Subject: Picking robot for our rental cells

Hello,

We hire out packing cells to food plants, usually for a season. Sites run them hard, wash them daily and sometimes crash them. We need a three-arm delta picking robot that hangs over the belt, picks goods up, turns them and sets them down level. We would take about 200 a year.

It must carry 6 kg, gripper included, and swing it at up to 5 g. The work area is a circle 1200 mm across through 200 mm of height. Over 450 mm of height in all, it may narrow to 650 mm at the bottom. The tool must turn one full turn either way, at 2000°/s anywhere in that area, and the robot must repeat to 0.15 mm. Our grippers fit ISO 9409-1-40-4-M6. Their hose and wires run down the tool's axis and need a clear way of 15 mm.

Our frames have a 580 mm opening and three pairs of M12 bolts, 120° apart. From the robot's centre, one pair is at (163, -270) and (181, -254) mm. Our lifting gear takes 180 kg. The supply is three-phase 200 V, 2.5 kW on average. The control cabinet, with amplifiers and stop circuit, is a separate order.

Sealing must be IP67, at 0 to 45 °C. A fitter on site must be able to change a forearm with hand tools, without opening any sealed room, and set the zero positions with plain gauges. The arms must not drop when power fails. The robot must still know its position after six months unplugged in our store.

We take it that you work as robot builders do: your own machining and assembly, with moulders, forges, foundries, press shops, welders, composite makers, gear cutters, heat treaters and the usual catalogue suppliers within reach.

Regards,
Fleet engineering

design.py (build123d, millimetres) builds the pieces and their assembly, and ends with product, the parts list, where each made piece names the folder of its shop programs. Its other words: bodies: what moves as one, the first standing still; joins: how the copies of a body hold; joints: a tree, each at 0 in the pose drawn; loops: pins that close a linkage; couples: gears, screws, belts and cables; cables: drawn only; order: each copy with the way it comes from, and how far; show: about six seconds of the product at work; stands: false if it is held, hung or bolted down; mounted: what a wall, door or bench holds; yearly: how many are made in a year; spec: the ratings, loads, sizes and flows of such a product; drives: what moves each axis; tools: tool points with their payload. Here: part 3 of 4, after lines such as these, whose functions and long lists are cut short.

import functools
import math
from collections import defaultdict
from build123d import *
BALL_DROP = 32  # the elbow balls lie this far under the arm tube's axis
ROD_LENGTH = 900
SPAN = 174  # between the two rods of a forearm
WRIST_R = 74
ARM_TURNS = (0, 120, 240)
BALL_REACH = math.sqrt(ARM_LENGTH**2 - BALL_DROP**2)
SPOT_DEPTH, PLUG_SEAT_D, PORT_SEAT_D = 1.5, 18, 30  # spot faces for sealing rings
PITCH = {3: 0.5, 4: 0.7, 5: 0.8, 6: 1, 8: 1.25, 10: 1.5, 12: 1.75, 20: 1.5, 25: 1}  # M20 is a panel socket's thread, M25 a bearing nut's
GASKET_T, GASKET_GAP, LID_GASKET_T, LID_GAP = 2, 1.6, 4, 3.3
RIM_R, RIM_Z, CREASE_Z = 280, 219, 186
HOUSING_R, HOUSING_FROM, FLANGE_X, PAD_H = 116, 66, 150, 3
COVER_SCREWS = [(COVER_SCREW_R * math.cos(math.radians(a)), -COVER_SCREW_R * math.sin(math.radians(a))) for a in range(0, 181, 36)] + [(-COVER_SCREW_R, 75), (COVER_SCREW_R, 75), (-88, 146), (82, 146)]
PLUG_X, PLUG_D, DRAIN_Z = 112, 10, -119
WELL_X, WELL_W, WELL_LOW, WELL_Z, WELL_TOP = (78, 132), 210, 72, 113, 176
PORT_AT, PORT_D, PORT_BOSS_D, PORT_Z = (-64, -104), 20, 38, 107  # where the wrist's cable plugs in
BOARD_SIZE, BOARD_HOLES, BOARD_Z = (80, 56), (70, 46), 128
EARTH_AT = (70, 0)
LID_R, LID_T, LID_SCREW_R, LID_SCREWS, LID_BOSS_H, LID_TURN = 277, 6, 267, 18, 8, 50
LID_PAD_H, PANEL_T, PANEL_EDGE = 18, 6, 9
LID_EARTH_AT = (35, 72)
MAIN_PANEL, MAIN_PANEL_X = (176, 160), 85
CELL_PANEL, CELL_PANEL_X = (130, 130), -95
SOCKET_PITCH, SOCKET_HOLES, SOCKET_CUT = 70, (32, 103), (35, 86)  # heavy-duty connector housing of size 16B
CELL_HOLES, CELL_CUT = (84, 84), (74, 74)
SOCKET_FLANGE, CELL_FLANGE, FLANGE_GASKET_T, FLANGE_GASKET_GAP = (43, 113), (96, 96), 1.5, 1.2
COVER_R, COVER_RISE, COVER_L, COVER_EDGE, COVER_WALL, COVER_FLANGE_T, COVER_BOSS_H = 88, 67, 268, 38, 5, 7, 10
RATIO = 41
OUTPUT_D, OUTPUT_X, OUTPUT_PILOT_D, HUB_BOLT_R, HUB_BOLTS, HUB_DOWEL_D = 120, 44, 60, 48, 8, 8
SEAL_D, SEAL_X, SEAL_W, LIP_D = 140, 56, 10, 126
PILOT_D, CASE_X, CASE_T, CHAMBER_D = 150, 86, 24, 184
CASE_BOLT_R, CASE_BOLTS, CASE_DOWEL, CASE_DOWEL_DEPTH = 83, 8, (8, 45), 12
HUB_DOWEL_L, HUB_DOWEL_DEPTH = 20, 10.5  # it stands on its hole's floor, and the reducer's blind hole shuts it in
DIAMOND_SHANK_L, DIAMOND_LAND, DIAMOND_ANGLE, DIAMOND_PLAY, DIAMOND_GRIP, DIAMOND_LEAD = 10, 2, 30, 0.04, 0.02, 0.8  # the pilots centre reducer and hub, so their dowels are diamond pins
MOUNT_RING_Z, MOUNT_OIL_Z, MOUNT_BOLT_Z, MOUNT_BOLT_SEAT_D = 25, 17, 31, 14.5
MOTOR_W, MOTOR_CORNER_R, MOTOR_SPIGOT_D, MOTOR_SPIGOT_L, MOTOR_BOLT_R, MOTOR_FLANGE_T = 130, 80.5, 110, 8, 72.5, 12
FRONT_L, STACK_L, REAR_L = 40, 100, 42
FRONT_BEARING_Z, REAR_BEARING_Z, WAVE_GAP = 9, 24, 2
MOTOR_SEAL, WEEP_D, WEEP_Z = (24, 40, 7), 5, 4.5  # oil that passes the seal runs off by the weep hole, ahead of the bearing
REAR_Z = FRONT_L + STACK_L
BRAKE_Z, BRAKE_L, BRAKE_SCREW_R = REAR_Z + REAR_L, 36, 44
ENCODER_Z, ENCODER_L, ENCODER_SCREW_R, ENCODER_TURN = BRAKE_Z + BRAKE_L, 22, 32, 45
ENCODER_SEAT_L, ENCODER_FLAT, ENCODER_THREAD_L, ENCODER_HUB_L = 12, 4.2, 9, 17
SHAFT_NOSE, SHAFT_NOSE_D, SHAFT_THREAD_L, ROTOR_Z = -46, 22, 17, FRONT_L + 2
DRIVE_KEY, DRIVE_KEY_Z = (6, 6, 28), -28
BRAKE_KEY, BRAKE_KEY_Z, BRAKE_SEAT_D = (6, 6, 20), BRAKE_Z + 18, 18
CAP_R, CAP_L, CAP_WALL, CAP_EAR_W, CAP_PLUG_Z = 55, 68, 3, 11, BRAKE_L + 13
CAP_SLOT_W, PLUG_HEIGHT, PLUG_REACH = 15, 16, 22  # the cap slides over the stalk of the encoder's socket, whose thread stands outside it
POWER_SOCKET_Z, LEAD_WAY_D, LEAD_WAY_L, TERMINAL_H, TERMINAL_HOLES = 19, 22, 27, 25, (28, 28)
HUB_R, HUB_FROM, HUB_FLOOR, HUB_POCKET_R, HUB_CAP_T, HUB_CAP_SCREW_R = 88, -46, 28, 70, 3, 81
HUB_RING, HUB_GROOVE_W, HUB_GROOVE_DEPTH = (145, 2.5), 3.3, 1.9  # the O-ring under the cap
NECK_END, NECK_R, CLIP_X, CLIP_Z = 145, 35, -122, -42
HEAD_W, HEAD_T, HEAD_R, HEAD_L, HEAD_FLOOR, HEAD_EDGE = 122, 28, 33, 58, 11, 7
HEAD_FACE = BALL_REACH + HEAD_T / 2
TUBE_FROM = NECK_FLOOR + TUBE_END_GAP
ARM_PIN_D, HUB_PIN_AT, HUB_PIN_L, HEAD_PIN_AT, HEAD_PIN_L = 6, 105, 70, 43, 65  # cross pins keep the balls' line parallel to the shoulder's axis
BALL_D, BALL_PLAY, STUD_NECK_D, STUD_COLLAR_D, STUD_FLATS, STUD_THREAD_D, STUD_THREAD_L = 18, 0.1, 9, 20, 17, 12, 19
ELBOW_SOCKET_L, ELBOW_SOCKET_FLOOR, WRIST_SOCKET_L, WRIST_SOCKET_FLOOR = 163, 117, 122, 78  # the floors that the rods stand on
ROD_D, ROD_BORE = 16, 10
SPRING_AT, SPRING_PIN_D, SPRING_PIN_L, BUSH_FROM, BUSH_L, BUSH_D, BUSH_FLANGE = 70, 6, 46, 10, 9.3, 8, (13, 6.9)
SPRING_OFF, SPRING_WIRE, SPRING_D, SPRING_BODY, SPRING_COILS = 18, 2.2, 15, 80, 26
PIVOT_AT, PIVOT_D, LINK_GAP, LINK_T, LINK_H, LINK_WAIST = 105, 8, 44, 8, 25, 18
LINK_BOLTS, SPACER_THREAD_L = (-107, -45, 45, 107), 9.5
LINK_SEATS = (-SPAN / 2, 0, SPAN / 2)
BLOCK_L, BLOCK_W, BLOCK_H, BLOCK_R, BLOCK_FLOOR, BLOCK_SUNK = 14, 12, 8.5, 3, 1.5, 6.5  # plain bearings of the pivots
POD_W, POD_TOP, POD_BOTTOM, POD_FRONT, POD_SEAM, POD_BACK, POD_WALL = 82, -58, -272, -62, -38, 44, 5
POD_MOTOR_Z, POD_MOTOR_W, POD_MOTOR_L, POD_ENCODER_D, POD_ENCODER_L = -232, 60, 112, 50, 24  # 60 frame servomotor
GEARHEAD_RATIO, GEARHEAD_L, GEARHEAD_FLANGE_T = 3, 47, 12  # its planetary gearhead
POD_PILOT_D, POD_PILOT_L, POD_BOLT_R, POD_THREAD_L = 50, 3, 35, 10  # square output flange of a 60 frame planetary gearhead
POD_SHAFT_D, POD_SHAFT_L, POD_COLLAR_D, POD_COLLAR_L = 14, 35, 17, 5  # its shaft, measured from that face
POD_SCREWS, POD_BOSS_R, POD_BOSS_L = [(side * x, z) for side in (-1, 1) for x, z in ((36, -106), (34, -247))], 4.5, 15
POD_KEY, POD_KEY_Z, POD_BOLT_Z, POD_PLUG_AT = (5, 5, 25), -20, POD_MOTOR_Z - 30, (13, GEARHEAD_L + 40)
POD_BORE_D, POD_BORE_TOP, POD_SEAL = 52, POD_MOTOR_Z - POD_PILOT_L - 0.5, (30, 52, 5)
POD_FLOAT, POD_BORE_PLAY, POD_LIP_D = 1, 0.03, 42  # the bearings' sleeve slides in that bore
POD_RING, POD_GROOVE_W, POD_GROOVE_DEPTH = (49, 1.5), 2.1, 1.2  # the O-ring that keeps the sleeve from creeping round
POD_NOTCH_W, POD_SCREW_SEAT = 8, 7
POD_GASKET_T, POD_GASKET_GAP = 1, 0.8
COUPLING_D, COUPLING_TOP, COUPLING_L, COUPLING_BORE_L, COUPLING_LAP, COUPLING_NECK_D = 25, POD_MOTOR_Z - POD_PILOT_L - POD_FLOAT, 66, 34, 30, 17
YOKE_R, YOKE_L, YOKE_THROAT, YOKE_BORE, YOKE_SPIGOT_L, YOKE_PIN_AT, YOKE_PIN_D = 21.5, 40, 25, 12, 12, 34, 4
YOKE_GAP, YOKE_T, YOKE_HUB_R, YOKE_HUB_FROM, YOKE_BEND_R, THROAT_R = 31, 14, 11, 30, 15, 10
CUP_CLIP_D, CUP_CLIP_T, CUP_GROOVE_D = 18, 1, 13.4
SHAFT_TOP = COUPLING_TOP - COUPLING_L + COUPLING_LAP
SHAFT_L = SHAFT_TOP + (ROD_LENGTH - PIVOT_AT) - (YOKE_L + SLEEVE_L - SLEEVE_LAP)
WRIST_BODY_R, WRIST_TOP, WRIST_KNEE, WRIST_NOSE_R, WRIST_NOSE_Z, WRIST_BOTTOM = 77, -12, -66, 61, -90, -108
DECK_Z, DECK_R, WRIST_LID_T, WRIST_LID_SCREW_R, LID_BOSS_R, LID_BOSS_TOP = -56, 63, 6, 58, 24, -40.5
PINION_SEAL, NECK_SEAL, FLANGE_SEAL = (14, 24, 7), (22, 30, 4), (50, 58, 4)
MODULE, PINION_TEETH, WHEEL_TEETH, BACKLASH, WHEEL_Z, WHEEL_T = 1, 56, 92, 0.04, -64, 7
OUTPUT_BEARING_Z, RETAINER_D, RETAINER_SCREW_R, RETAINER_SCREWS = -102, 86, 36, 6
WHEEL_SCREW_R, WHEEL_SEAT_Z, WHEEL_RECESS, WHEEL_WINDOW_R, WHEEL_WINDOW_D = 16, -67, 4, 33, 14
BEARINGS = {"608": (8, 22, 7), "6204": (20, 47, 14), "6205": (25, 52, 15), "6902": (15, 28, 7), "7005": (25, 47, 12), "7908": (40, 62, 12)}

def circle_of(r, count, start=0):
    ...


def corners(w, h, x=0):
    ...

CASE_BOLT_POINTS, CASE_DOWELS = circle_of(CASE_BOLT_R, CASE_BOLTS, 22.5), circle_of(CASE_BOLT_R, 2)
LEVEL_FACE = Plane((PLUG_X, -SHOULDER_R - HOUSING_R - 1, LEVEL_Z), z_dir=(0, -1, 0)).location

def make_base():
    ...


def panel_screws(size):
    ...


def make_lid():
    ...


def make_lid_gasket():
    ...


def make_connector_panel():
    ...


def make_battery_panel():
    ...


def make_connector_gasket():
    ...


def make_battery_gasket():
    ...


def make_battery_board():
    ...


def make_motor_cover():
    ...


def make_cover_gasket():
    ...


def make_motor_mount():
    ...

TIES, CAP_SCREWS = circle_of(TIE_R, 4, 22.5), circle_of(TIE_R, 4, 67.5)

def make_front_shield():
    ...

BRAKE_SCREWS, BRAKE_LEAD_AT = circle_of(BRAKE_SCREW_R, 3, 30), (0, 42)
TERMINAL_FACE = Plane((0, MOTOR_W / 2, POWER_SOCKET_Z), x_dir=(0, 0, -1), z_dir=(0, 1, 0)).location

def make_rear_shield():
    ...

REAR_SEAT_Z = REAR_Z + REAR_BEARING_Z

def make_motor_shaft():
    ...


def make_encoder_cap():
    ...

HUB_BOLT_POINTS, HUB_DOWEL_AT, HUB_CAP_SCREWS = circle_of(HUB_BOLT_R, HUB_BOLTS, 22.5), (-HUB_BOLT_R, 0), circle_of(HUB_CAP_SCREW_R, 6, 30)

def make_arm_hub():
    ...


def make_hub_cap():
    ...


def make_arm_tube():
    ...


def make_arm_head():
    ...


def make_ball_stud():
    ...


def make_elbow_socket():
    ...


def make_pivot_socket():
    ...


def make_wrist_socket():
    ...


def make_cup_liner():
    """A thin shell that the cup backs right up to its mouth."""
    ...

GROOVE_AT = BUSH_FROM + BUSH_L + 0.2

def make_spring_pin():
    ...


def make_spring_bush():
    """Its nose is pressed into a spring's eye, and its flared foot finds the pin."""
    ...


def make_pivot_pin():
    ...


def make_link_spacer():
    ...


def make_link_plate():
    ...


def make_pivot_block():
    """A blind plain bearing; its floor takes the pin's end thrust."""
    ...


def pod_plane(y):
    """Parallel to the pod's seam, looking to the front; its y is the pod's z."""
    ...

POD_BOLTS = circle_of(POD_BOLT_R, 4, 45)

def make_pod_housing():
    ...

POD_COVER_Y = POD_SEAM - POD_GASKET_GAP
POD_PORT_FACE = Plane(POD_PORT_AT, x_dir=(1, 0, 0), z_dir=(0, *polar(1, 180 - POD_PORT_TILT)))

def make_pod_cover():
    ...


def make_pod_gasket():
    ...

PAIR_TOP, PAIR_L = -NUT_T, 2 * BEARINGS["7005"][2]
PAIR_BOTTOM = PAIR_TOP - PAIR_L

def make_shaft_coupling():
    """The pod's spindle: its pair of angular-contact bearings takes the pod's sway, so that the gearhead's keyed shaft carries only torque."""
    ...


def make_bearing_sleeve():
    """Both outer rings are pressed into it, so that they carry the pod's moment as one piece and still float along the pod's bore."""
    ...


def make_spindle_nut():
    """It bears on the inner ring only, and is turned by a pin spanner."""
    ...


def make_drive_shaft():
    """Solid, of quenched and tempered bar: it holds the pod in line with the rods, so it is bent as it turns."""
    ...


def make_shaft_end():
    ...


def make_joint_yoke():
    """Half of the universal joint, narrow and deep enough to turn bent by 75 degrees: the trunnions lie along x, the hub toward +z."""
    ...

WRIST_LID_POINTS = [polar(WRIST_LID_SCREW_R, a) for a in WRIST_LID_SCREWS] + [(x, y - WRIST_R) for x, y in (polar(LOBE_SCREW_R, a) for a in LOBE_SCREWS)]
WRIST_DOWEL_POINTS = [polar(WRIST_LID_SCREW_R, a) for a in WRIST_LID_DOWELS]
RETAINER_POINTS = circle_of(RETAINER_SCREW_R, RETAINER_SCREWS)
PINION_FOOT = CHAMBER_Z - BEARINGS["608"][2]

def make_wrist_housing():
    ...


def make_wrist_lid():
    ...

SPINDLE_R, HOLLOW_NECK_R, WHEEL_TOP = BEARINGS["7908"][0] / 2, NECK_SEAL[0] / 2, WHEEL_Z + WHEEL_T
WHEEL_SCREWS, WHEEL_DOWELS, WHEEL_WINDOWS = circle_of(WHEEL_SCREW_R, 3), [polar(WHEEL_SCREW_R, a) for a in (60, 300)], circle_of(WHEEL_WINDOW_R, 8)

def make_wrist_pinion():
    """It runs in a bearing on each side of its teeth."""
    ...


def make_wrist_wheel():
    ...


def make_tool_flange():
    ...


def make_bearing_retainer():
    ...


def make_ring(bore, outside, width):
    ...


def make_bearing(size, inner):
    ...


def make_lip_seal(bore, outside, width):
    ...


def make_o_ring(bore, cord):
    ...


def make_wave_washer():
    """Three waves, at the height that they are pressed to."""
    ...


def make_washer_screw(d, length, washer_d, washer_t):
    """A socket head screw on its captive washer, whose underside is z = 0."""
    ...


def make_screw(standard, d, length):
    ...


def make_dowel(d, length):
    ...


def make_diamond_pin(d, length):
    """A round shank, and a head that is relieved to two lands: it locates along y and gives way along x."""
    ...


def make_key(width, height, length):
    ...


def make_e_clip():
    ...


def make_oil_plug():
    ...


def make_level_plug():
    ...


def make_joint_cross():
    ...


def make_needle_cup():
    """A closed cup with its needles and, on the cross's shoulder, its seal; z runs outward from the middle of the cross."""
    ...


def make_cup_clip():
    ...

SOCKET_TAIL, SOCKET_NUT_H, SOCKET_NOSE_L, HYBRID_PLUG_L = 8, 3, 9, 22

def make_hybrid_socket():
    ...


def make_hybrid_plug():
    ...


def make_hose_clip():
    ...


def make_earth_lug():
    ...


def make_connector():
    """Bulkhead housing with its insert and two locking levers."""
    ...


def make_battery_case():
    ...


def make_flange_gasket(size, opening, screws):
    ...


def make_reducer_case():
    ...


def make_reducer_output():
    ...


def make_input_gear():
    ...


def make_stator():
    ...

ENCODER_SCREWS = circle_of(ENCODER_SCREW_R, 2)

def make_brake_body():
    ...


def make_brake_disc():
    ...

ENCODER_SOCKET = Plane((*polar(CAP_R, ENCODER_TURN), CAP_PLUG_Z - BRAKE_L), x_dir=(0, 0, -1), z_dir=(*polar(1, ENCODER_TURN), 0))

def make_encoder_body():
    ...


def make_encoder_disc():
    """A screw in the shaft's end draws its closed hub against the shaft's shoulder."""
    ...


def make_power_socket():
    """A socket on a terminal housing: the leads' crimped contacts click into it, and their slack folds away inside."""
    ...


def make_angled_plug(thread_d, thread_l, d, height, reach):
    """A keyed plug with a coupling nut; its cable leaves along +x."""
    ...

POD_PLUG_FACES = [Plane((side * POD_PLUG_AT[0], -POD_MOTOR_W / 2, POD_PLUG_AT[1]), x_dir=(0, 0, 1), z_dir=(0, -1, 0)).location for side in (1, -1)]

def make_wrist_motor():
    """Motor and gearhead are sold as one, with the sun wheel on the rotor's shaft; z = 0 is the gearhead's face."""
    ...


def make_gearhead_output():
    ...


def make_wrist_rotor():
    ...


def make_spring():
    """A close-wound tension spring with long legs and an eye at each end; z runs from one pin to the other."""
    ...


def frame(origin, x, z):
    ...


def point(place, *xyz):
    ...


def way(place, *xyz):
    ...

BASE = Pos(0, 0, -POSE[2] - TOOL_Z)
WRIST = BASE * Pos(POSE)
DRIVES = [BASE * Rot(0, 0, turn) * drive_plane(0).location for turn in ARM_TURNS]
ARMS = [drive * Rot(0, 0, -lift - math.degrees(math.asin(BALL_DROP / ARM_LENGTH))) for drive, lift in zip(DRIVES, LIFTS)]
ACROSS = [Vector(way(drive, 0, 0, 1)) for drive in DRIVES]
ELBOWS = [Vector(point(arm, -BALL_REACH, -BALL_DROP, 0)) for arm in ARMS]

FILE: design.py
KNUCKLES = [Vector(point(WRIST * Rot(0, 0, turn), 0, -WRIST_R, 0)) for turn in ARM_TURNS]
ALONG = [(b - a).normalized() for a, b in zip(ELBOWS, KNUCKLES)]
INWARD = [across.cross(along).normalized() for across, along in zip(ACROSS, ALONG)]
POD = frame(ELBOWS[0] + ALONG[0] * PIVOT_AT, ACROSS[0], -ALONG[0])
FLIP = Rot(180, 0, 0)

# Where each copy lies, on which body, what joins it, and in which order it goes in
PLACES, BODIES, JOINS = defaultdict(list), defaultdict(list), []


def put(piece, body, place):
    PLACES[piece].append(place)
    copy = f"{piece}-{len(PLACES[piece])}"
    BODIES[body].append(copy)
    return copy


def step(order, copies, direction=None, travel=30, **more):
    order.append({"put": [copies] if isinstance(copies, str) else list(copies), **({"from": list(direction), "travel": travel} if direction else {}), **more})


def fit(order, piece, body, place, direction=None, travel=30, **joins):
    """Places a copy, lists its step, and joins it: press=, glue=, snap= name the copy that holds it."""
    copy = put(piece, body, place)
    step(order, copy, direction, travel)
    JOINS.extend([copy, other, kind] for kind, other in joins.items())
    return copy


def screw_down(order, piece, body, face, points, travel=None):
    """Screws whose heads bear on the face, driven along its normal."""
    face = face if isinstance(face, Location) else face.location
    step(order, [put(piece, body, face * Pos(p)) for p in points], way(face, 0, 0, 1), travel or (SCREWS | WASHER_SCREWS)[piece][2] + 5)


def bearing(order, size, place, outer_body, inner_body, direction, travel, seat=None, shaft=None):
    rings = put(f"Bearing {size} outer ring", outer_body, place), put(f"Bearing {size} inner ring", inner_body, place)
    step(order, rings, direction, travel)
    JOINS.extend([ring, other, "press"] for ring, other in zip(rings, (seat, shaft)) if other)
    return rings


def group(order, name, steps, direction=None, travel=30, **more):
    order.append({"group": name, "steps": steps})
    step(order, "@" + name, direction, travel, **more)


# Every screw goes in with medium threadlocker
SCREWS = {
    "Cover screw": ("ISO4017", 6, 20), "Link screw": ("ISO4017", 5, 16), "Panel screw": ("ISO4762", 5, 16), "Cap screw": ("ISO7380", 5, 12),
    "Motor bolt": ("ISO4762", 8, 25), "Gear bolt": ("ISO4762", 8, 35),
    "Tie bolt": ("ISO4762", 6, 150), "Brake screw": ("ISO4762", 5, 45), "Screw M3": ("ISO4762", 3, 8),
    "Screw M4": ("ISO4762", 4, 12), "Pod screw": ("ISO4762", 4, 16), "Retainer screw": ("ISO7380", 4, 12),
    "Clip screw": ("ISO4762", 4, 8), "Earth screw": ("ISO7380", 5, 10),
}
WASHER_SCREWS = {  # thread, length, and the washer's diameter and thickness; a bonded seal shuts a hole that leads past a gasket or O-ring
    "Reducer bolt": ("bonded seal", 8, 75, 14, 1), "Pod motor screw": ("bonded seal", 5, 40, 9, 1), "Connector screw": ("bonded seal", 4, 12, 7, 1),
    "Hub bolt": ("hardened washer, class 12.9, zinc flake coated", 10, 35, 20, 2),
}
ORDER = []
DOWNWARD, UPWARD = (0, 0, -1), (0, 0, 1)
base = fit(ORDER, "Base", "base", BASE)

# Reducers and arms go in first, while the motors and covers are not yet in the driver's way
for k, (drive, arm) in enumerate(zip(DRIVES, ARMS), 1):
    motor_side, arm_side = way(drive, 0, 0, 1), way(drive, 0, 0, -1)
    fit(ORDER, "Output seal", "base", drive * Pos(0, 0, SEAL_X), motor_side, 230, press=base)
    for p in CASE_DOWELS:  # pressed in with their lands along the bolt circle, they back up the bolts against the reducer's torque, and guide it in before its nose meets the seal
        fit(ORDER, "Case dowel", "base", drive * Pos(*p, CASE_X - CASE_DOWEL_DEPTH + 1), motor_side, 200, press=base)
    step(ORDER, [put("Reducer case", "base", drive), put("Reducer output", f"arm {k}", arm)], motor_side, 240)
    steps, mount = [], drive * Pos(0, 0, CASE_X + CASE_T)
    fit(steps, "Motor mount", "base", mount)
    fit(steps, "Mount O-ring", "base", mount * Pos(0, 0, MOUNT_RING_Z), arm_side, 35)
    group(ORDER, f"mount {k}", steps, motor_side, 180)
    screw_down(ORDER, "Reducer bolt", "base", mount * Pos(0, 0, MOUNT_BOLT_Z), CASE_BOLT_POINTS)
    fit(ORDER, "Oil plug", "base", drive * Pos(0, DRAIN_Z + SPOT_DEPTH, PLUG_X) * Rot(90, 0, 0), DOWNWARD, 15)
    fit(ORDER, "Oil plug", "base", drive * Pos(0, WELL_Z - SPOT_DEPTH, PLUG_X) * Rot(-90, 0, 0), UPWARD, 120)  # shuts a clamping hole for good
    level = BASE * Rot(0, 0, ARM_TURNS[k - 1]) * LEVEL_FACE
    fit(ORDER, "Level plug", "base", level * Pos(0, 0, -0.5), way(level, 0, 0, 1), 12)
# Each arm's pins are pressed in while its glue is wet. Its hub is laid on the reducer with flange sealant, which with the cap's O-ring keeps the bolts' pocket dry
for k, arm in enumerate(ARMS, 1):
    body, steps, outward = f"arm {k}", [], way(arm, -1, 0, 0)
    hub = fit(steps, "Arm hub", body, arm)
    tube = fit(steps, "Arm tube", body, arm * Pos(-TUBE_FROM, 0, 0) * Rot(0, -90, 0), outward, 70, glue=hub)
    head = fit(steps, "Arm head", body, arm * Pos(-HEAD_FACE, 0, 0) * Rot(0, 90, 0), outward, 55, glue=tube)
    for piece, x, length, holder in (("Hub pin", -HUB_PIN_AT, HUB_PIN_L, hub), ("Head pin", HEAD_PIN_AT - HEAD_FACE, HEAD_PIN_L, head)):
        fit(steps, piece, body, arm * Pos(x, 0, -length / 2), way(arm, 0, 0, 1), length + 10, press=holder)
    for side in (-1, 1):
        stud = arm * Pos(-BALL_REACH, -BALL_DROP, side * HEAD_W / 2) * Rot(90 - 90 * side, 0, 0)
        fit(steps, "Ball stud", body, stud, way(stud, 0, 0, 1), STUD_THREAD_L + 1)
    fit(steps, "Hub dowel", body, arm * Pos(*HUB_DOWEL_AT, OUTPUT_X - HUB_DOWEL_DEPTH), way(arm, 0, 0, 1), 20, press=hub)  # its lands lie along the bolt circle
    group(ORDER, f"upper arm {k}", steps, path=[way(arm, 0, 0, HUB_DOWEL_DEPTH - HUB_DOWEL_L - 1.5), [0, 0, -260]])
    screw_down(ORDER, "Hub bolt", body, arm * Pos(0, 0, HUB_FLOOR) * FLIP, HUB_BOLT_POINTS, 80)
    cap = arm * Pos(0, 0, HUB_FROM) * FLIP
    fit(ORDER, "Hub O-ring", body, cap * Pos(0, 0, -HUB_GROOVE_DEPTH / 2), way(cap, 0, 0, 1), 8)
    fit(ORDER, "Hub cap", body, cap, way(cap, 0, 0, 1), 8)
    screw_down(ORDER, "Cap screw", body, cap * Pos(0, 0, HUB_CAP_T), HUB_CAP_SCREWS)
CLIP = ARMS[0] * Pos(CLIP_X, 0, CLIP_Z) * FLIP * Rot(0, 0, 180)
fit(ORDER, "Hose clip", "arm 1", CLIP, way(CLIP, 0, 0, 1), 10)
screw_down(ORDER, "Clip screw", "arm 1", CLIP * Pos(0, 0, 2), [(0, 0)])

TERMINAL = Pos(0, 0, REAR_Z) * TERMINAL_FACE
POWER_PLUG = TERMINAL * Pos(0, 0, TERMINAL_H)
ENCODER_PLUG = Pos(0, 0, ENCODER_Z) * ENCODER_SOCKET.location
MOTORS = [drive * Pos(0, 0, FLANGE_X) for drive in DRIVES]
for k, motor in enumerate(MOTORS, 1):
    rotor, steps, spindle = f"rotor {k}", [], []
    rear, front, top = way(motor, 0, 0, 1), way(motor, 0, 0, -1), way(motor, 0, 1, 0)
    shaft = fit(spindle, "Motor shaft", rotor, motor)
    fit(spindle, "Rotor", rotor, motor * Pos(0, 0, ROTOR_Z), rear, 200, press=shaft)
    bearing(spindle, "6205", motor * Pos(0, 0, FRONT_BEARING_Z), "base", rotor, front, 70, shaft=shaft)
    bearing(spindle, "6204", motor * Pos(0, 0, REAR_SEAT_Z), "base", rotor, rear, 80, shaft=shaft)
    shield = fit(steps, "Front shield", "base", motor)
    group(steps, f"spindle {k}", spindle, rear, 90)
    fit(steps, "Stator", "base", motor * Pos(0, 0, FRONT_L), rear, 215)
    fit(steps, "Wave washer", "base", motor * Pos(0, 0, REAR_SEAT_Z + 14), rear, 65)
    fit(steps, "Rear shield", "base", motor * Pos(0, 0, REAR_Z), rear, 105)
    screw_down(steps, "Tie bolt", "base", motor * Pos(0, 0, BRAKE_Z), TIES)
    fit(steps, "Motor seal", "base", motor * Pos(0, 0, -1) * FLIP, front, 50, press=shield)
    fit(steps, "Motor O-ring", "base", motor * Pos(0, 0, -3.95), front, 50)
    fit(steps, "Brake key", rotor, motor * Pos(BRAKE_SEAT_D / 2, 0, BRAKE_KEY_Z), way(motor, 1, 0, 0), 10)
    brake, encoder = motor * Pos(0, 0, BRAKE_Z), motor * Pos(0, 0, ENCODER_Z)
    step(steps, [put("Brake body", "base", brake), put("Brake disc", rotor, brake)], rear, 60)
    screw_down(steps, "Brake screw", "base", encoder, BRAKE_SCREWS)
    step(steps, [put("Encoder body", "base", encoder), put("Encoder disc", rotor, encoder)], rear, 25)
    screw_down(steps, "Screw M3", "base", encoder * Pos(0, 0, 3), ENCODER_SCREWS)
    screw_down(steps, "Screw M4", rotor, encoder * Pos(0, 0, ENCODER_HUB_L), [(0, 0)])
    fit(steps, "Encoder cap", "base", brake, rear, 70)
    screw_down(steps, "Screw M4", "base", brake * Pos(0, 0, CAP_WALL), CAP_SCREWS)
    fit(steps, "Power socket", "base", motor * TERMINAL, top, 15)
    screw_down(steps, "Screw M3", "base", motor * TERMINAL * Pos(0, 0, 3), corners(*TERMINAL_HOLES))
    fit(steps, "Drive key", rotor, motor * Pos(SHAFT_NOSE_D / 2, 0, DRIVE_KEY_Z), way(motor, 1, 0, 0), 10)
    fit(steps, "Input gear", rotor, motor, front, 40)
    screw_down(steps, "Gear bolt", rotor, motor * Pos(0, 0, SHAFT_NOSE - 20) * FLIP, [(0, 0)])
    group(ORDER, f"motor {k}", steps, rear, 200)
    screw_down(ORDER, "Motor bolt", "base", motor * Pos(0, 0, MOTOR_FLANGE_T), circle_of(MOTOR_BOLT_R, 4, 45))
    fit(ORDER, "Power plug", "base", motor * POWER_PLUG, top, 14)
    fit(ORDER, "Encoder plug", "base", motor * ENCODER_PLUG, way(motor * ENCODER_PLUG, 0, 0, 1), 25)
for motor in MOTORS:
    rear, cover = way(motor, 0, 0, 1), motor * Pos(0, 0, GASKET_GAP)
    fit(ORDER, "Cover gasket", "base", motor * Pos(0, 0, (GASKET_GAP - GASKET_T) / 2), rear, 260)
    fit(ORDER, "Motor cover", "base", cover, rear, 260)
    screw_down(ORDER, "Cover screw", "base", cover * Pos(0, 0, COVER_BOSS_H), COVER_SCREWS)

BOARD, EARTH = BASE * Pos(0, 0, BOARD_Z), BASE * Pos(*EARTH_AT, BOARD_Z)
DISH_PORT = BASE * Pos(*PORT_AT, PORT_Z + SPOT_DEPTH) * FLIP
ORDER.insert(1, {"put": [put("Hybrid socket", "base", DISH_PORT)], "from": DOWNWARD, "travel": 15})
fit(ORDER, "Battery board", "base", BOARD, UPWARD, 100)
screw_down(ORDER, "Screw M3", "base", BOARD * Pos(0, 0, 1.6), corners(*BOARD_HOLES))
fit(ORDER, "Earth lug", "base", EARTH, UPWARD, 100)
screw_down(ORDER, "Earth screw", "base", EARTH * Pos(0, 0, 1), [(0, 0)])
LID = BASE * Pos(0, 0, RIM_Z + LID_GAP) * Rot(0, 0, LID_TURN)
SQUEEZED = Pos(0, 0, -(GASKET_GAP + GASKET_T) / 2)
fit(ORDER, "Lid gasket", "base", LID * Pos(0, 0, -(LID_GAP + LID_GASKET_T) / 2), UPWARD, 10)
LID_EARTH, steps = LID * Pos(LID_EARTH_AT) * FLIP, []
fit(steps, "Lid", "base", LID)
fit(steps, "Earth lug", "base", LID_EARTH, DOWNWARD, 10)
screw_down(steps, "Earth screw", "base", LID_EARTH * Pos(0, 0, 1), [(0, 0)])
group(ORDER, "lid", steps, UPWARD, 20)
screw_down(ORDER, "Cover screw", "base", LID * Pos(0, 0, LID_BOSS_H), circle_of(LID_SCREW_R, LID_SCREWS))
MAIN, CELLS = (LID * Pos(x, 0, LID_PAD_H + GASKET_GAP) for x in (MAIN_PANEL_X, CELL_PANEL_X))
for name, place, size in (("Connector", MAIN, MAIN_PANEL), ("Battery", CELLS, CELL_PANEL)):
    fit(ORDER, f"{name} gasket", "base", place * SQUEEZED, UPWARD, 10)
    fit(ORDER, f"{name} panel", "base", place, UPWARD, 20)
    screw_down(ORDER, "Panel screw", "base", place * Pos(0, 0, PANEL_T), panel_screws(size))
POWER, SIGNAL, CASE = (place * Pos(x, 0, PANEL_T + FLANGE_GASKET_GAP) for place, x in ((MAIN, SOCKET_PITCH / 2), (MAIN, -SOCKET_PITCH / 2), (CELLS, 0)))
for piece, seal, place, pattern in (("Power connector", "Socket gasket", POWER, SOCKET_HOLES), ("Signal connector", "Socket gasket", SIGNAL, SOCKET_HOLES), ("Battery case", "Case gasket", CASE, CELL_HOLES)):
    fit(ORDER, seal, "base", place * Pos(0, 0, -(FLANGE_GASKET_GAP + FLANGE_GASKET_T) / 2), UPWARD, 10)
    fit(ORDER, piece, "base", place, UPWARD, 65)
    screw_down(ORDER, "Connector screw", "base", place * Pos(0, 0, 4), corners(*pattern))

# The wrist; its gear room is packed with grease, and its lid and retainer are laid on liquid gasket
UPPER_PIN = ALONG[0].cross(Vector(UPWARD)).normalized()
LOWER_PIN = Vector(UPWARD).cross(UPPER_PIN)
PINION_AT = frame(KNUCKLES[0], LOWER_PIN, Vector(UPWARD))
FLANGE = WRIST * Rot(0, 0, 90 - (math.degrees(math.atan2(LOWER_PIN.Y, LOWER_PIN.X)) - 90) * PINION_TEETH / WHEEL_TEETH + 180 / WHEEL_TEETH)
UPPER_YOKE = frame(KNUCKLES[0], UPPER_PIN, -ALONG[0])
wrist_steps, lid_steps = [], []
housing = fit(wrist_steps, "Wrist housing", "wrist", WRIST)
for i in (1, 0):  # a matched pair, back to back: the wheel clamps its inner rings together, which preloads it
    bearing(wrist_steps, "7908", WRIST * Pos(0, 0, OUTPUT_BEARING_Z + 12 * i), "wrist", "flange", DOWNWARD, 40, shaft="Tool flange-1")
retainer = fit(wrist_steps, "Bearing retainer", "wrist", WRIST * Pos(0, 0, WRIST_BOTTOM), DOWNWARD, 12)
screw_down(wrist_steps, "Retainer screw", "wrist", WRIST * Pos(0, 0, WRIST_BOTTOM) * FLIP, RETAINER_POINTS)
fit(wrist_steps, "Flange seal", "wrist", WRIST * Pos(0, 0, WRIST_BOTTOM), DOWNWARD, 10, press=retainer)
steps = []
flange = fit(steps, "Tool flange", "flange", FLANGE)

for p in WHEEL_DOWELS:
    fit(steps, "Wrist dowel", "flange", FLANGE * Pos(*p, WHEEL_SEAT_Z - 6), UPWARD, 10, press=flange)
group(wrist_steps, "flange", steps, DOWNWARD, 70)
fit(wrist_steps, "Wrist wheel", "flange", FLANGE, UPWARD, 95)
screw_down(wrist_steps, "Screw M4", "flange", FLANGE * Pos(0, 0, WHEEL_TOP - WHEEL_RECESS), WHEEL_SCREWS)
for p in WRIST_DOWEL_POINTS:
    fit(wrist_steps, "Wrist dowel", "wrist", WRIST * Pos(*p, DECK_Z - 6), UPWARD, 80, press=housing)
gear_lid = fit(lid_steps, "Wrist lid", "wrist", WRIST * Pos(0, 0, DECK_Z))
bearing(lid_steps, "6902", PINION_AT * Pos(0, 0, DECK_Z), "wrist", "pinion", DOWNWARD, 15, seat=gear_lid, shaft="Wrist pinion-1")
pinion = fit(lid_steps, "Wrist pinion", "pinion", PINION_AT, DOWNWARD, 35)
bearing(lid_steps, "608", PINION_AT * Pos(0, 0, PINION_FOOT), "wrist", "pinion", DOWNWARD, 10, shaft=pinion)
fit(lid_steps, "Pinion seal", "wrist", PINION_AT * Pos(0, 0, LID_BOSS_TOP) * FLIP, UPWARD, 25, press=gear_lid)
joint_steps = []
cross = fit(joint_steps, "Joint cross", "cross", frame(KNUCKLES[0], UPPER_PIN, Vector(UPWARD)))
for body, place in (("shaft", UPPER_YOKE), ("pinion", PINION_AT * FLIP)):  # a yoke is hooked over one trunnion and swung over the other; clips inside its fork keep the cups
    yoke = put("Joint yoke", body, place)
    step(joint_steps, yoke, turn={"at": point(place, 12, 0, 14), "axis": way(place, 0, 1, 0), "angle": 25}, path=[way(place, 11, 0, 2), way(place, 24, 0, 30)])
    for side in (-1, 1):
        eye = place * Rot(0, side * 90, 0)
        fit(joint_steps, "Needle cup", body, eye, way(eye, 0, 0, 1), 14, press=yoke)
        clip = eye * Pos(0, 0, YOKE_GAP / 2 - CUP_CLIP_T) * Rot(0, 0, 90 + 90 * side)
        fit(joint_steps, "Cup clip", body, clip, way(clip, -1, 0, 0), 14)
group(lid_steps, "universal joint", joint_steps, UPWARD, 20)
YOKE_PIN = Pos(0, YOKE_HUB_R, YOKE_PIN_AT) * Rot(90, 0, 0)
fit(lid_steps, "Yoke pin", "pinion", PINION_AT * FLIP * YOKE_PIN, way(PINION_AT, 0, 1, 0), 25, press=pinion)
group(wrist_steps, "pinion lid", lid_steps, UPWARD, 90)
screw_down(wrist_steps, "Screw M4", "wrist", WRIST * Pos(0, 0, DECK_Z + WRIST_LID_T), WRIST_LID_POINTS)
fit(wrist_steps, "Neck seal", "wrist", WRIST * Pos(0, 0, DECK_Z + WRIST_LID_T) * FLIP, UPWARD, 70, press=gear_lid)
for knuckle, across in zip(KNUCKLES, ACROSS):
    for side in (-1, 1):
        fit(wrist_steps, "Ball stud", "wrist", frame(knuckle + across * side * HEAD_W / 2, Vector(UPWARD), across * side), across * side, STUD_THREAD_L + 1)

SIDES = {-1: "left", 1: "right"}
PIN_ENDS, SPRING_LINKS = defaultdict(list), []


# Two springs at each end of a forearm, stretched from 153 to 174 between their eyes, pull the cups on to the balls with 124 N each.
def hook_springs(k, end):
    """Each spring is drawn out by the bushes in its eyes, pushed on to its two pins, and clipped at once."""
    (left, a), (right, b) = PIN_ENDS[k, end]
    for name, face in (("inner", Location()), ("outer", FLIP)):
        ends, out = [Vector(point(pin * face, 0, 0, SPRING_OFF)) for pin in (a, b)], Vector(way(a * face, 0, 0, 1))
        across, body, steps = (ends[1] - ends[0]).normalized(), f"{name} {end} spring {k}", []
        spring = fit(steps, "Forearm spring", body, frame(ends[0], out.cross(across), across))
        for pin in (a, b):
            fit(steps, "Spring bush", body, pin * face * Pos(0, 0, BUSH_FROM), -out, 10, press=spring)
        group(ORDER, body, steps, path=[list(out * 30), list(across * 400)])
        SPRING_LINKS.append((body, left, right, [list(p) for p in ends], list(out)))
        for rod, pin in ((left, a * face), (right, b * face * Rot(0, 0, 180))):
            fit(ORDER, "E-clip", rod, pin * Pos(0, 0, GROOVE_AT + 0.05), way(pin, -1, 0, 0), 9)


# Forearms: each rod is bonded in a jig. The arms are braked and the wrist lies on a stand; a forearm's two rods are laid on their balls
# from the sides, and a clamp holds them there until their springs are on
for k, (elbow, knuckle, across, along, inward) in enumerate(zip(ELBOWS, KNUCKLES, ACROSS, ALONG, INWARD), 1):
    for side, name in SIDES.items():
        body, steps = f"{name} rod {k}", []
        upper, lower = (frame(p + across * side * SPAN / 2, -across * side, z) for p, z in ((elbow, along), (knuckle, -along)))
        rod = fit(steps, "Rod", body, upper * Pos(0, 0, ELBOW_SOCKET_FLOOR))
        for end, piece, place in (("elbow", "Pivot socket" if k == 1 else "Elbow socket", upper), ("wrist", "Wrist socket", lower)):
            cup = fit(steps, piece, body, place, way(place, 0, 0, -1), 55, glue=rod)
            fit(steps, "Cup liner", body, place * Plane.YZ.location, way(place, 1, 0, 0), 21, press=cup)
            pin = frame(Vector(point(place, 0, 0, SPRING_AT)), across, inward)
            fit(steps, "Spring pin", body, pin, inward, 40, press=cup)
            PIN_ENDS[k, end].append((body, pin))
            if piece == "Pivot socket":
                fit(steps, "Pivot pin", body, frame(Vector(point(place, 0, 0, PIVOT_AT)), across, inward), inward, 45, press=cup)
        group(ORDER, body, steps, path=[list(across * side * 13), list(-inward * 150)])
        if (k, side) == (1, -1):
            group(ORDER, "wrist", wrist_steps, path=[list(across * 13), [0, 0, -120]])
    hook_springs(k, "elbow")
    if k > 1:  # the drive shaft goes in before the springs that flank it
        hook_springs(k, "wrist")

# The pod with its shaft, and the link that carries it; the link's plates push on to the pins by hand, so that four screws open it.
pod_steps, shaft_steps = [], []
POD_UP, POD_DOWN, POD_OUT = way(POD, 0, 0, 1), way(POD, 0, 0, -1), way(POD, 0, -1, 0)
pod = fit(pod_steps, "Pod housing", "pod", POD)
fit(pod_steps, "Pivot pin", "pod", POD * Rot(-90, 0, 0), POD_OUT, 45, press=pod)
POD_MOTOR, POD_SPINDLE, steps = POD * Pos(0, 0, POD_MOTOR_Z), POD * Pos(0, 0, COUPLING_TOP), []
step(steps, [put("Wrist motor", "pod", POD_MOTOR), put("Wrist rotor", "wrist rotor", POD_MOTOR), put("Gearhead output", "shaft", POD_MOTOR)])
fit(steps, "Coupling key", "shaft", POD_MOTOR * Pos(POD_SHAFT_D / 2, 0, POD_KEY_Z), way(POD, 1, 0, 0), 10, glue="Gearhead output-1")
# The motor goes in shaft first, and is swung upright
group(pod_steps, "wrist motor", steps, turn={"at": point(POD_MOTOR, 0, -POD_MOTOR_W / 2, 0), "axis": way(POD, 1, 0, 0), "angle": 55}, path=[way(POD, 0, -90, 30)])
screw_down(pod_steps, "Pod motor screw", "pod", POD * Pos(0, 0, POD_BOLT_Z) * FLIP, POD_BOLTS)
POD_PAIR = POD_SPINDLE * Pos(0, 0, PAIR_BOTTOM)
sleeve = fit(shaft_steps, "Bearing sleeve", "pod", POD_PAIR)
fit(shaft_steps, "Sleeve O-ring", "pod", POD_PAIR * Pos(0, 0, PAIR_L / 2), POD_UP, 20)
for i in (1, 0):  # a matched pair, back to back: the nut, on threadlocker, clamps its inner rings against the spindle's shoulder, which preloads it
    bearing(shaft_steps, "7005", POD_PAIR * Pos(0, 0, PAIR_L / 2 * i), "pod", "shaft", POD_DOWN, 30, seat=sleeve, shaft="Shaft coupling-1")
coupling = fit(shaft_steps, "Shaft coupling", "shaft", POD_SPINDLE, POD_DOWN, 35)
fit(shaft_steps, "Spindle nut", "shaft", POD_SPINDLE * Pos(0, 0, PAIR_TOP), POD_UP, 8)
bar = fit(shaft_steps, "Drive shaft", "shaft", POD * Pos(0, 0, SHAFT_TOP - SHAFT_L), POD_DOWN, 35, glue=coupling)
shaft_end = fit(shaft_steps, "Shaft end", "shaft", UPPER_YOKE * Pos(0, 0, YOKE_L), POD_DOWN, 50, glue=bar)
group(pod_steps, "drive shaft", shaft_steps, POD_DOWN, 40)
# The seal's lip faces outward, against the wash water, and runs in the grease that the bore is packed with
fit(pod_steps, "Pod seal", "pod", POD_PAIR * Pos(0, 0, -POD_FLOAT) * FLIP, POD_DOWN, 520, press=pod)
POD_PLUGS = [POD_MOTOR * face for face in POD_PLUG_FACES]
for piece, place in zip(("Wrist power plug", "Wrist encoder plug"), POD_PLUGS):
    fit(pod_steps, piece, "pod", place, POD_OUT, 12)
fit(pod_steps, "Pod gasket", "pod", POD * pod_plane(POD_SEAM + (POD_GASKET_T - POD_GASKET_GAP) / 2).location, POD_OUT, 25)
POD_PORT, steps = POD * POD_PORT_FACE.location, []
fit(steps, "Pod cover", "pod", POD)
fit(steps, "Hybrid socket", "pod", POD_PORT, way(POD_PORT, 0, 0, 1), 12)
group(pod_steps, "pod cover", steps, POD_OUT, 25)
screw_down(pod_steps, "Pod screw", "pod", POD * pod_plane(POD_COVER_Y - POD_SCREW_SEAT).location, POD_SCREWS, 35)
group(ORDER, "pod", pod_steps, path=[way(POD, 0, 0, YOKE_SPIGOT_L + 1), way(POD, 0, -130, 0)])
fit(ORDER, "Yoke pin", "shaft", UPPER_YOKE * YOKE_PIN, way(UPPER_YOKE, 0, -1, 0), 25, press=shaft_end)
SLIDERS = []
for side, name in ((1, "inner"), (-1, "outer")):
    steps, face = [], frame(POD.position + INWARD[0] * side * LINK_GAP / 2, ACROSS[0], -INWARD[0] * side)
    plate, blocks = fit(steps, "Link plate", "link", face), [face * Pos(x, 0, -BLOCK_SUNK) for x in LINK_SEATS]
    for block in blocks[:2]:
        fit(steps, "Pivot block", "link", block, way(face, 0, 0, 1), 10, press=plate)
    fit(steps, "Pivot block", f"{name} slider", blocks[2], way(face, 0, 0, 1), 10)
    SLIDERS.append((f"{name} slider", blocks[2] * Pos(0, 0, BLOCK_H / 2)))
    if side == 1:
        step(steps, [put("Link spacer", "link", face * Pos(x, 0, LINK_GAP / 2)) for x in LINK_BOLTS], way(face, 0, 0, 1), 10)
    screw_down(steps if side == 1 else (later := []), "Link screw", "link", face * Pos(0, 0, -LINK_T) * FLIP, [(x, 0) for x in LINK_BOLTS])
    group(ORDER, f"{name} link plate", steps, INWARD[0] * side, 60)
ORDER += later
hook_springs(1, "wrist")
WRIST_PLUGS = [port * Pos(0, 0, SOCKET_NUT_H) for port in (DISH_PORT, POD_PORT)]
step(ORDER, put("Hybrid plug", "base", WRIST_PLUGS[0]), path=[[0, 0, -12], [-20, -250, 0]])
fit(ORDER, "Hybrid plug", "pod", WRIST_PLUGS[1], way(WRIST_PLUGS[1], 0, 0, 1), 12)


def copies(piece, shape):
    return [place * shape for place in PLACES[piece]]


def screws(piece):
    return copies(piece, make_screw(*SCREWS[piece]) if piece in SCREWS else make_washer_screw(*WASHER_SCREWS[piece][1:]))


if __name__ == "__main__":
    assembly = Compound(children=[
        *copies("Base", make_base()),  # Base
        *copies("Lid", make_lid()),  # Lid
        *copies("Lid gasket", make_lid_gasket()),  # Lid gasket
        *copies("Connector panel", make_connector_panel()),  # Connector panel
        *copies("Battery panel", make_battery_panel()),  # Battery panel
        *copies("Connector gasket", make_connector_gasket()),  # Connector gasket
        *copies("Battery gasket", make_battery_gasket()),  # Battery gasket
        *copies("Battery board", make_battery_board()),  # Battery board
        *copies("Motor cover", make_motor_cover()),  # Motor cover
        *copies("Cover gasket", make_cover_gasket()),  # Cover gasket
        *copies("Motor mount", make_motor_mount()),  # Motor mount
        *copies("Front shield", make_front_shield()),  # Front shield
        *copies("Rear shield", make_rear_shield()),  # Rear shield
        *copies("Motor shaft", make_motor_shaft()),  # Motor shaft
        *copies("Encoder cap", make_encoder_cap()),  # Encoder cap
        *copies("Arm hub", make_arm_hub()),  # Arm hub
        *copies("Hub cap", make_hub_cap()),  # Hub cap
        *copies("Arm tube", make_arm_tube()),  # Arm tube
        *copies("Arm head", make_arm_head()),  # Arm head
        *copies("Ball stud", make_ball_stud()),  # Ball stud
        *copies("Elbow socket", make_elbow_socket()),  # Elbow socket
        *copies("Pivot socket", make_pivot_socket()),  # Pivot socket
        *copies("Wrist socket", make_wrist_socket()),  # Wrist socket
        *copies("Cup liner", make_cup_liner()),  # Cup liner
        *copies("Spring pin", make_spring_pin()),  # Spring pin
        *copies("Spring bush", make_spring_bush()),  # Spring bush
        *copies("Pivot pin", make_pivot_pin()),  # Pivot pin
        *copies("Link spacer", make_link_spacer()),  # Link spacer
        *copies("Link plate", make_link_plate()),  # Link plate
        *copies("Pivot block", make_pivot_block()),  # Pivot block
        *copies("Pod housing", make_pod_housing()),  # Pod housing
        *copies("Pod cover", make_pod_cover()),  # Pod cover
        *copies("Pod gasket", make_pod_gasket()),  # Pod gasket
        *copies("Shaft coupling", make_shaft_coupling()),  # Shaft coupling
        *copies("Bearing sleeve", make_bearing_sleeve()),  # Bearing sleeve
        *copies("Spindle nut", make_spindle_nut()),  # Spindle nut
        *copies("Drive shaft", make_drive_shaft()),  # Drive shaft
        *copies("Shaft end", make_shaft_end()),  # Shaft end
        *copies("Joint yoke", make_joint_yoke()),  # Joint yoke
        *copies("Wrist housing", make_wrist_housing()),  # Wrist housing
        *copies("Wrist lid", make_wrist_lid()),  # Wrist lid
        *copies("Wrist pinion", make_wrist_pinion()),  # Wrist pinion
        *copies("Wrist wheel", make_wrist_wheel()),  # Wrist wheel
        *copies("Tool flange", make_tool_flange()),  # Tool flange
        *copies("Bearing retainer", make_bearing_retainer()),  # Bearing retainer
        *copies("Reducer case", make_reducer_case()),  # Reducer case
        *copies("Reducer output", make_reducer_output()),  # Reducer output
        *copies("Input gear", make_input_gear()),  # Input gear
        *copies("Stator", make_stator()),  # Stator
        *copies("Brake body", make_brake_body()),  # Brake body
        *copies("Brake disc", make_brake_disc()),  # Brake disc
        *copies("Encoder body", make_encoder_body()),  # Encoder body
        *copies("Encoder disc", make_encoder_disc()),  # Encoder disc
        *copies("Power socket", make_power_socket()),  # Power socket
        *copies("Battery case", make_battery_case()),  # Battery case
        *copies("Socket gasket", make_flange_gasket(SOCKET_FLANGE, SOCKET_CUT, SOCKET_HOLES)),  # Socket gasket
        *copies("Case gasket", make_flange_gasket(CELL_FLANGE, CELL_CUT, CELL_HOLES)),  # Case gasket
        *copies("Earth lug", make_earth_lug()),  # Earth lug
        *copies("Hybrid socket", make_hybrid_socket()),  # Hybrid socket
        *copies("Hybrid plug", make_hybrid_plug()),  # Hybrid plug
        *copies("Hose clip", make_hose_clip()),  # Hose clip
        *copies("Oil plug", make_oil_plug()),  # Oil plug
        *copies("Level plug", make_level_plug()),  # Level plug
        *copies("Wrist motor", make_wrist_motor()),  # Wrist motor
        *copies("Wrist rotor", make_wrist_rotor()),  # Wrist rotor
        *copies("Gearhead output", make_gearhead_output()),  # Gearhead output
        *copies("Rotor", make_ring(30, 68, STACK_L - 4)),  # Rotor
        *copies("Power plug", make_angled_plug(20, 10, 25, 34, 30)),  # Power plug
        *copies("Encoder plug", make_angled_plug(12, 8, 15, PLUG_HEIGHT, PLUG_REACH)),  # Encoder plug
        *copies("Wrist power plug", make_angled_plug(12, 8, 15, PLUG_HEIGHT, PLUG_REACH)),  # Wrist power plug
        *copies("Wrist encoder plug", make_angled_plug(12, 8, 15, PLUG_HEIGHT, PLUG_REACH)),  # Wrist encoder plug
        *copies("Power connector", make_connector()),  # Power connector
        *copies("Signal connector", make_connector()),  # Signal connector
        *copies("Rod", make_ring(ROD_BORE, ROD_D, ROD_LENGTH - ELBOW_SOCKET_FLOOR - WRIST_SOCKET_FLOOR)),  # Rod
        *copies("Forearm spring", make_spring()),  # Forearm spring
        *copies("E-clip", make_e_clip()),  # E-clip
        *copies("Output seal", make_lip_seal(OUTPUT_D, SEAL_D, SEAL_W)),  # Output seal
        *copies("Motor seal", make_lip_seal(*MOTOR_SEAL)),  # Motor seal
        *copies("Pod seal", make_lip_seal(*POD_SEAL)),  # Pod seal
        *copies("Flange seal", make_lip_seal(*FLANGE_SEAL)),  # Flange seal
        *copies("Neck seal", make_lip_seal(*NECK_SEAL)),  # Neck seal
        *copies("Pinion seal", make_lip_seal(*PINION_SEAL)),  # Pinion seal
        *copies("Mount O-ring", make_o_ring(179, 3)),  # Mount O-ring
        *copies("Motor O-ring", make_o_ring(106, 2.5)),  # Motor O-ring
        *copies("Hub O-ring", make_o_ring(*HUB_RING)),  # Hub O-ring
        *copies("Sleeve O-ring", make_o_ring(*POD_RING)),  # Sleeve O-ring
        *copies("Wave washer", make_wave_washer()),  # Wave washer
        *copies("Drive key", make_key(*DRIVE_KEY)),  # Drive key
        *copies("Brake key", make_key(*BRAKE_KEY)),  # Brake key
        *copies("Coupling key", make_key(*POD_KEY)),  # Coupling key
        *copies("Hub dowel", make_diamond_pin(HUB_DOWEL_D, HUB_DOWEL_L)),  # Hub dowel
        *copies("Wrist dowel", make_dowel(4, 12)),  # Wrist dowel
        *copies("Yoke pin", make_dowel(YOKE_PIN_D, 2 * YOKE_HUB_R)),  # Yoke pin
        *copies("Case dowel", make_diamond_pin(*CASE_DOWEL)),  # Case dowel
        *copies("Hub pin", make_dowel(ARM_PIN_D, HUB_PIN_L)),  # Hub pin
        *copies("Head pin", make_dowel(ARM_PIN_D, HEAD_PIN_L)),  # Head pin
        *copies("Joint cross", make_joint_cross()),  # Joint cross
        *copies("Needle cup", make_needle_cup()),  # Needle cup
        *copies("Cup clip", make_cup_clip()),  # Cup clip
        *copies("Bearing 608 inner ring", make_bearing("608", inner=True)),  # Bearing 608 inner ring
        *copies("Bearing 608 outer ring", make_bearing("608", inner=False)),  # Bearing 608 outer ring
        *copies("Bearing 6204 inner ring", make_bearing("6204", inner=True)),  # Bearing 6204 inner ring
        *copies("Bearing 6204 outer ring", make_bearing("6204", inner=False)),  # Bearing 6204 outer ring
        *copies("Bearing 6205 inner ring", make_bearing("6205", inner=True)),  # Bearing 6205 inner ring
        *copies("Bearing 6205 outer ring", make_bearing("6205", inner=False)),  # Bearing 6205 outer ring
        *copies("Bearing 6902 inner ring", make_bearing("6902", inner=True)),  # Bearing 6902 inner ring
        *copies("Bearing 6902 outer ring", make_bearing("6902", inner=False)),  # Bearing 6902 outer ring
        *copies("Bearing 7005 inner ring", make_bearing("7005", inner=True)),  # Bearing 7005 inner ring
        *copies("Bearing 7005 outer ring", make_bearing("7005", inner=False)),  # Bearing 7005 outer ring
        *copies("Bearing 7908 inner ring", make_bearing("7908", inner=True)),  # Bearing 7908 inner ring
        *copies("Bearing 7908 outer ring", make_bearing("7908", inner=False)),  # Bearing 7908 outer ring
        *screws("Cover screw"),  # Cover screw
        *screws("Link screw"),  # Link screw
        *screws("Panel screw"),  # Panel screw
        *screws("Cap screw"),  # Cap screw
        *screws("Earth screw"),  # Earth screw
        *screws("Reducer bolt"),  # Reducer bolt
        *screws("Hub bolt"),  # Hub bolt
        *screws("Motor bolt"),  # Motor bolt
        *screws("Gear bolt"),  # Gear bolt
        *screws("Tie bolt"),  # Tie bolt
        *screws("Brake screw"),  # Brake screw
        *screws("Pod motor screw"),  # Pod motor screw
        *screws("Screw M3"),  # Screw M3
        *screws("Screw M4"),  # Screw M4
        *screws("Pod screw"),  # Pod screw

        *screws("Retainer screw"),  # Retainer screw
        *screws("Clip screw"),  # Clip screw
        *screws("Connector screw"),  # Connector screw
    ])


# The product

WHITE, STEEL, DARK, RUBBER = "#e8e8e5 paint", "stainless steel", "#2c2c2d stainless steel", "black rubber"
MADE = {
    "Base": ("aluminium A356", WHITE), "Lid": ("aluminium A356", WHITE), "Motor cover": ("aluminium A356", WHITE),
    "Connector panel": ("aluminium 5052-H32", WHITE), "Battery panel": ("aluminium 5052-H32", WHITE), "Battery board": ("FR4", "green plastic"),
    **{name: ("rubber NBR", RUBBER) for name in ("Lid gasket", "Cover gasket", "Connector gasket", "Battery gasket", "Pod gasket")},
    **{name: ("aluminium 6061-T6", "aluminium") for name in ("Motor mount", "Front shield", "Rear shield", "Bearing retainer")},
    "Motor shaft": ("alloy steel 42CrMo4", "steel"), "Encoder cap": ("ABS", "#c0281e plastic"),
    "Arm hub": ("aluminium A356", WHITE), "Arm head": ("aluminium A356", WHITE), "Arm tube": ("aluminium 6061-T6", WHITE), "Hub cap": ("aluminium 5052-H32", WHITE),
    "Ball stud": ("stainless steel 420", DARK),
    **{name: ("aluminium 7075-T6", "#3c3d3e anodised aluminium") for name in ("Elbow socket", "Pivot socket", "Wrist socket")},
    "Cup liner": ("acetal (POM)", "black plastic"), "Spring bush": ("acetal (POM)", "#9a9a98 plastic"),
    **{name: ("stainless steel 303", STEEL) for name in ("Spring pin", "Pivot pin", "Link spacer", "Shaft end")}, "Shaft coupling": ("stainless steel 420", STEEL),
    "Link plate": ("aluminium 6061-T6", "#a3adab anodised aluminium"), "Drive shaft": ("stainless steel 420", STEEL),
    "Pod housing": ("aluminium A356", WHITE), "Pod cover": ("aluminium A356", WHITE),
    "Wrist housing": ("aluminium A356", WHITE), "Wrist lid": ("aluminium 6061-T6", WHITE),
    "Wrist pinion": ("alloy steel 42CrMo4", "steel"), "Wrist wheel": ("alloy steel 42CrMo4", "steel"), "Tool flange": ("stainless steel 420", DARK),
    "Pivot block": ("acetal (POM)", "black plastic"), "Joint yoke": ("stainless steel 303", DARK),
    "Bearing sleeve": ("steel C45", "steel"), "Spindle nut": ("steel C45", "steel"),
}


def bought(name, material, finish, grams=None, threads=()):
    return {"bought": name, "material": material, "finish": finish, **({"grams": grams} if grams else {}), **({"threads": list(threads)} if threads else {})}


def thread(d, start, end, male=False, at=(0, 0), pitch=None):
    return {"male": male, "d": d, "pitch": pitch or PITCH[d], "from": [*at, start], "to": [*at, end]}


def m12_socket(face):
    return {"male": True, "d": 12, "pitch": 1, "from": point(face, 0, 0, 0), "to": point(face, 0, 0, 8)}


def stud_seat(face):
    return {"male": False, "d": STUD_THREAD_D, "pitch": PITCH[STUD_THREAD_D], "from": point(face, 0, 0, 0), "to": point(face, 0, 0, -STUD_THREAD_L - 2)}


REDUCER = f"cycloidal reducer size 60, ratio {RATIO}, 600 Nm rated, 1500 Nm peak, with main bearings"
WINDINGS = "servomotor stator and rotor set, 130 frame, 200 V, 2.7 kW, 12 Nm at standstill, 46 Nm peak, 4000 rpm"
BRAKE, ENCODER = "spring-applied brake 24 V 20 W, 12 Nm", "absolute encoder 5 V, 20 bit, battery backed"
WRIST_MOTOR = f"geared AC servomotor 60 frame, 200 V 400 W, 1.27 Nm rated at 3000 rpm, 4.5 Nm peak, 6000 rpm at most, with brake, encoder and a planetary gearbox of ratio {GEARHEAD_RATIO}, 5 arcmin"
BOUGHT = {
    **{piece: {"bought": f"{standard} M{d}x{length}", "finish": STEEL} for piece, (standard, d, length) in SCREWS.items()},
    **{piece: bought(f"socket head screw M{d}x{length} with captive {washer}", "alloy steel" if d > 5 else "stainless steel 304", "steel", threads=[thread(d, 0, t - length, True)]) for piece, (washer, d, length, _, t) in WASHER_SCREWS.items()},
    **{f"Bearing {size} {ring} ring": {"bought": f"BEARING {size}"} for size in BEARINGS for ring in ("inner", "outer")},  # all greased and sealed on both sides
    **{f"Bearing 7005 {ring} ring": bought("angular contact ball bearing 7005 B, 25 x 47 x 12, 40 degrees, sealed, matched back to back for 400 N of preload", "bearing steel 100Cr6", "steel", grams) for ring, grams in (("inner", 30), ("outer", 45))},
    **{f"Bearing 7908 {ring} ring": bought("angular contact ball bearing 7908, 40 x 62 x 12, 25 degrees, sealed, matched back to back for 400 N of preload", "bearing steel 100Cr6", "steel", grams) for ring, grams in (("inner", 45), ("outer", 65))},
    **{piece: bought(f"diamond locating pin {d} x {length}, shank p6 x {DIAMOND_SHANK_L}, head {d - DIAMOND_PLAY:g} with lands of {DIAMOND_LAND}, hardened to 58 HRC and ground", "tool steel O1", "steel")
       for piece, (d, length) in (("Hub dowel", (HUB_DOWEL_D, HUB_DOWEL_L)), ("Case dowel", CASE_DOWEL))},
    "Wrist dowel": {"bought": "ISO2338 4x12", "finish": STEEL}, "Yoke pin": {"bought": "ISO2338 4x22", "finish": STEEL}, "E-clip": {"bought": "DIN6799 5", "finish": STEEL},
    "Hub pin": {"bought": "ISO2338 6x70", "finish": STEEL}, "Head pin": {"bought": "ISO2338 6x65", "finish": STEEL},
    "Joint cross": bought("journal cross 15 x 40, forged in one piece, trunnions case-hardened to 60 HRC and ground, body zinc-nickel plated", "case-hardening steel 16MnCr5", "#2c2c2d steel", 32),
    "Needle cup": bought("closed needle bearing cup 15 for a journal cross 15 x 40, with lip seal, greased for life, zinc-nickel plated", "bearing steel 100Cr6", "#2c2c2d steel", 8),
    "Cup clip": {**bought("inside retaining clip for a needle bearing cup 15", "stainless spring steel 301", STEEL, 0.6), "flexible": True},
    "Mount O-ring": {"bought": "ORING 179x3"}, "Motor O-ring": {"bought": "ORING 106x2.5"}, "Hub O-ring": {"bought": "ORING 145x2.5"}, "Sleeve O-ring": {"bought": "ORING 49x1.5"},
    "Output seal": bought("shaft seal FKM 120x140x10", "rubber FKM", RUBBER, 60), "Motor seal": bought("shaft seal FKM 24x40x7", "rubber FKM", RUBBER, 9),
    "Pinion seal": bought("shaft seal FKM 14x24x7 with dust lip", "rubber FKM", RUBBER, 4), "Pod seal": bought("shaft seal FKM 30x52x5 with dust lip", "rubber FKM", RUBBER, 12),
    "Flange seal": bought("shaft seal FKM 50x58x4 with dust lip", "rubber FKM", RUBBER, 5), "Neck seal": bought("shaft seal FKM 22x30x4 with dust lip", "rubber FKM", RUBBER, 2),
    "Wave washer": bought("wave spring washer 40 x 46.5 x 0.5, free height 3.5, 150 N at 2", "spring steel", "blackened steel"),
    "Drive key": bought("parallel key DIN 6885 6x6x28", "steel C45", "steel"), "Brake key": bought("parallel key DIN 6885 6x6x20", "steel C45", "steel"),
    "Coupling key": bought("parallel key DIN 6885 5x5x25", "steel C45", "steel"),
    "Oil plug": bought("screw plug DIN 910 M10x1 with sealing ring", "stainless steel 304", STEEL, 11, [thread(PLUG_D, 0, -8, True, pitch=1)]),
    "Level plug": bought("taper screw plug DIN 906 M10x1 with hexagon socket", "stainless steel 304", STEEL, 4, [thread(PLUG_D, 0, -8, True, pitch=1)]),
    "Reducer case": bought(REDUCER, "steel", "steel", 3900),
    "Reducer output": bought(REDUCER, "steel", "steel", 5000, [thread(10, OUTPUT_X, OUTPUT_X + 22, at=p) for p in HUB_BOLT_POINTS]),
    "Input gear": bought(REDUCER, "steel", "steel", 260),
    "Stator": bought(WINDINGS, "electrical steel", "#26272a paint", 8300), "Rotor": bought(WINDINGS, "electrical steel", "steel", 2150),
    "Brake body": bought(BRAKE, "steel", "blackened steel", 1600, [thread(3, BRAKE_L, BRAKE_L - 8, at=p) for p in ENCODER_SCREWS]), "Brake disc": bought(BRAKE, "steel", "steel", 200),
    "Encoder body": bought(ENCODER, "aluminium", "black plastic", 130, [m12_socket(ENCODER_SOCKET.location)]),
    "Encoder disc": bought(ENCODER, "steel", "steel", 20),
    "Encoder plug": bought("short angled M12 plug, 8 poles, keyed", "brass", "black plastic", 18, [thread(12, 0, 8, pitch=1)]),
    "Power socket": bought("motor socket on a flanged terminal housing, 6 poles, 630 V, 30 A continuous, keyed", "zinc", "nickel", 70, [thread(20, TERMINAL_H, TERMINAL_H + 10, True, pitch=1)]),
    "Power plug": bought("angled motor plug, 6 poles, 630 V, 30 A continuous, keyed", "brass", "nickel", 110, [thread(20, 0, 10, pitch=1)]),
    "Power connector": bought("bulkhead housing 16B with levers, IP67, modular insert: 9 poles 690 V 40 A, 12 poles 250 V 10 A, and earth", "aluminium", "#77797b paint", 420),
    "Signal connector": bought("bulkhead housing 16B with levers, IP67, 40 poles 50 V 10 A", "aluminium", "#77797b paint", 380),
    "Battery case": bought("battery case IP67 with four D cells, 6 V", "PA6", "#55575a plastic", 720),
    "Socket gasket": bought("flange gasket for a bulkhead housing 16B", "rubber NBR", RUBBER), "Case gasket": bought("flange gasket 96 x 96 x 1.5", "rubber NBR", RUBBER),
    "Earth lug": bought("ring terminal M5, 4 mm2", "copper", "tin", 3),
    "Hybrid socket": bought("panel socket M20x1.5, keyed, IP67: 6 poles 630 V 12 A and 8 signal poles", "brass", "nickel", 25, [thread(PORT_D, 0, -SOCKET_TAIL, True), thread(PORT_D, SOCKET_NUT_H, SOCKET_NUT_H + SOCKET_NOSE_L, True, pitch=1)]),
    "Hybrid plug": bought("moulded-on plug with coupling nut, keyed, IP67: 6 poles 630 V 12 A and 8 signal poles", "brass", "#4a4b4c nickel", 30, [thread(PORT_D, 0, SOCKET_NOSE_L, pitch=1)]),
    "Wrist power plug": bought("angled M12 power plug, 6 poles, 630 V, 12 A, keyed", "brass", "black plastic", 18, [thread(12, 0, 8, pitch=1)]),
    "Wrist encoder plug": bought("short angled M12 plug, 8 poles, keyed", "brass", "black plastic", 18, [thread(12, 0, 8, pitch=1)]),
    "Hose clip": bought("P-clip 11 mm", "stainless steel 304", STEEL, 6),
    "Rod": bought("carbon fibre tube 16 x 10 x 705, high modulus, 200 GPa", "carbon fibre", "#101010 plastic", 138),
    "Forearm spring": bought("tension spring 2.2 x 15, 26 coils, free length 153, 3.76 N/mm, initial tension 45 N", "stainless spring steel 301", "#2c2c2d steel", 36),
    "Wrist motor": bought(WRIST_MOTOR, "aluminium", "black paint", 1750, [thread(5, 0, POD_THREAD_L, at=p) for p in POD_BOLTS] + [m12_socket(face) for face in POD_PLUG_FACES]),
    "Wrist rotor": bought(WRIST_MOTOR, "steel", "steel", 300), "Gearhead output": bought(WRIST_MOTOR, "steel", "steel", 160),
}

# The controller also keeps the wrist inside its envelope; one shoulder reaches its lowest angle only while the other two are down as well
JOINTS, LOOPS, COUPLES, AXES = [], [], [], []
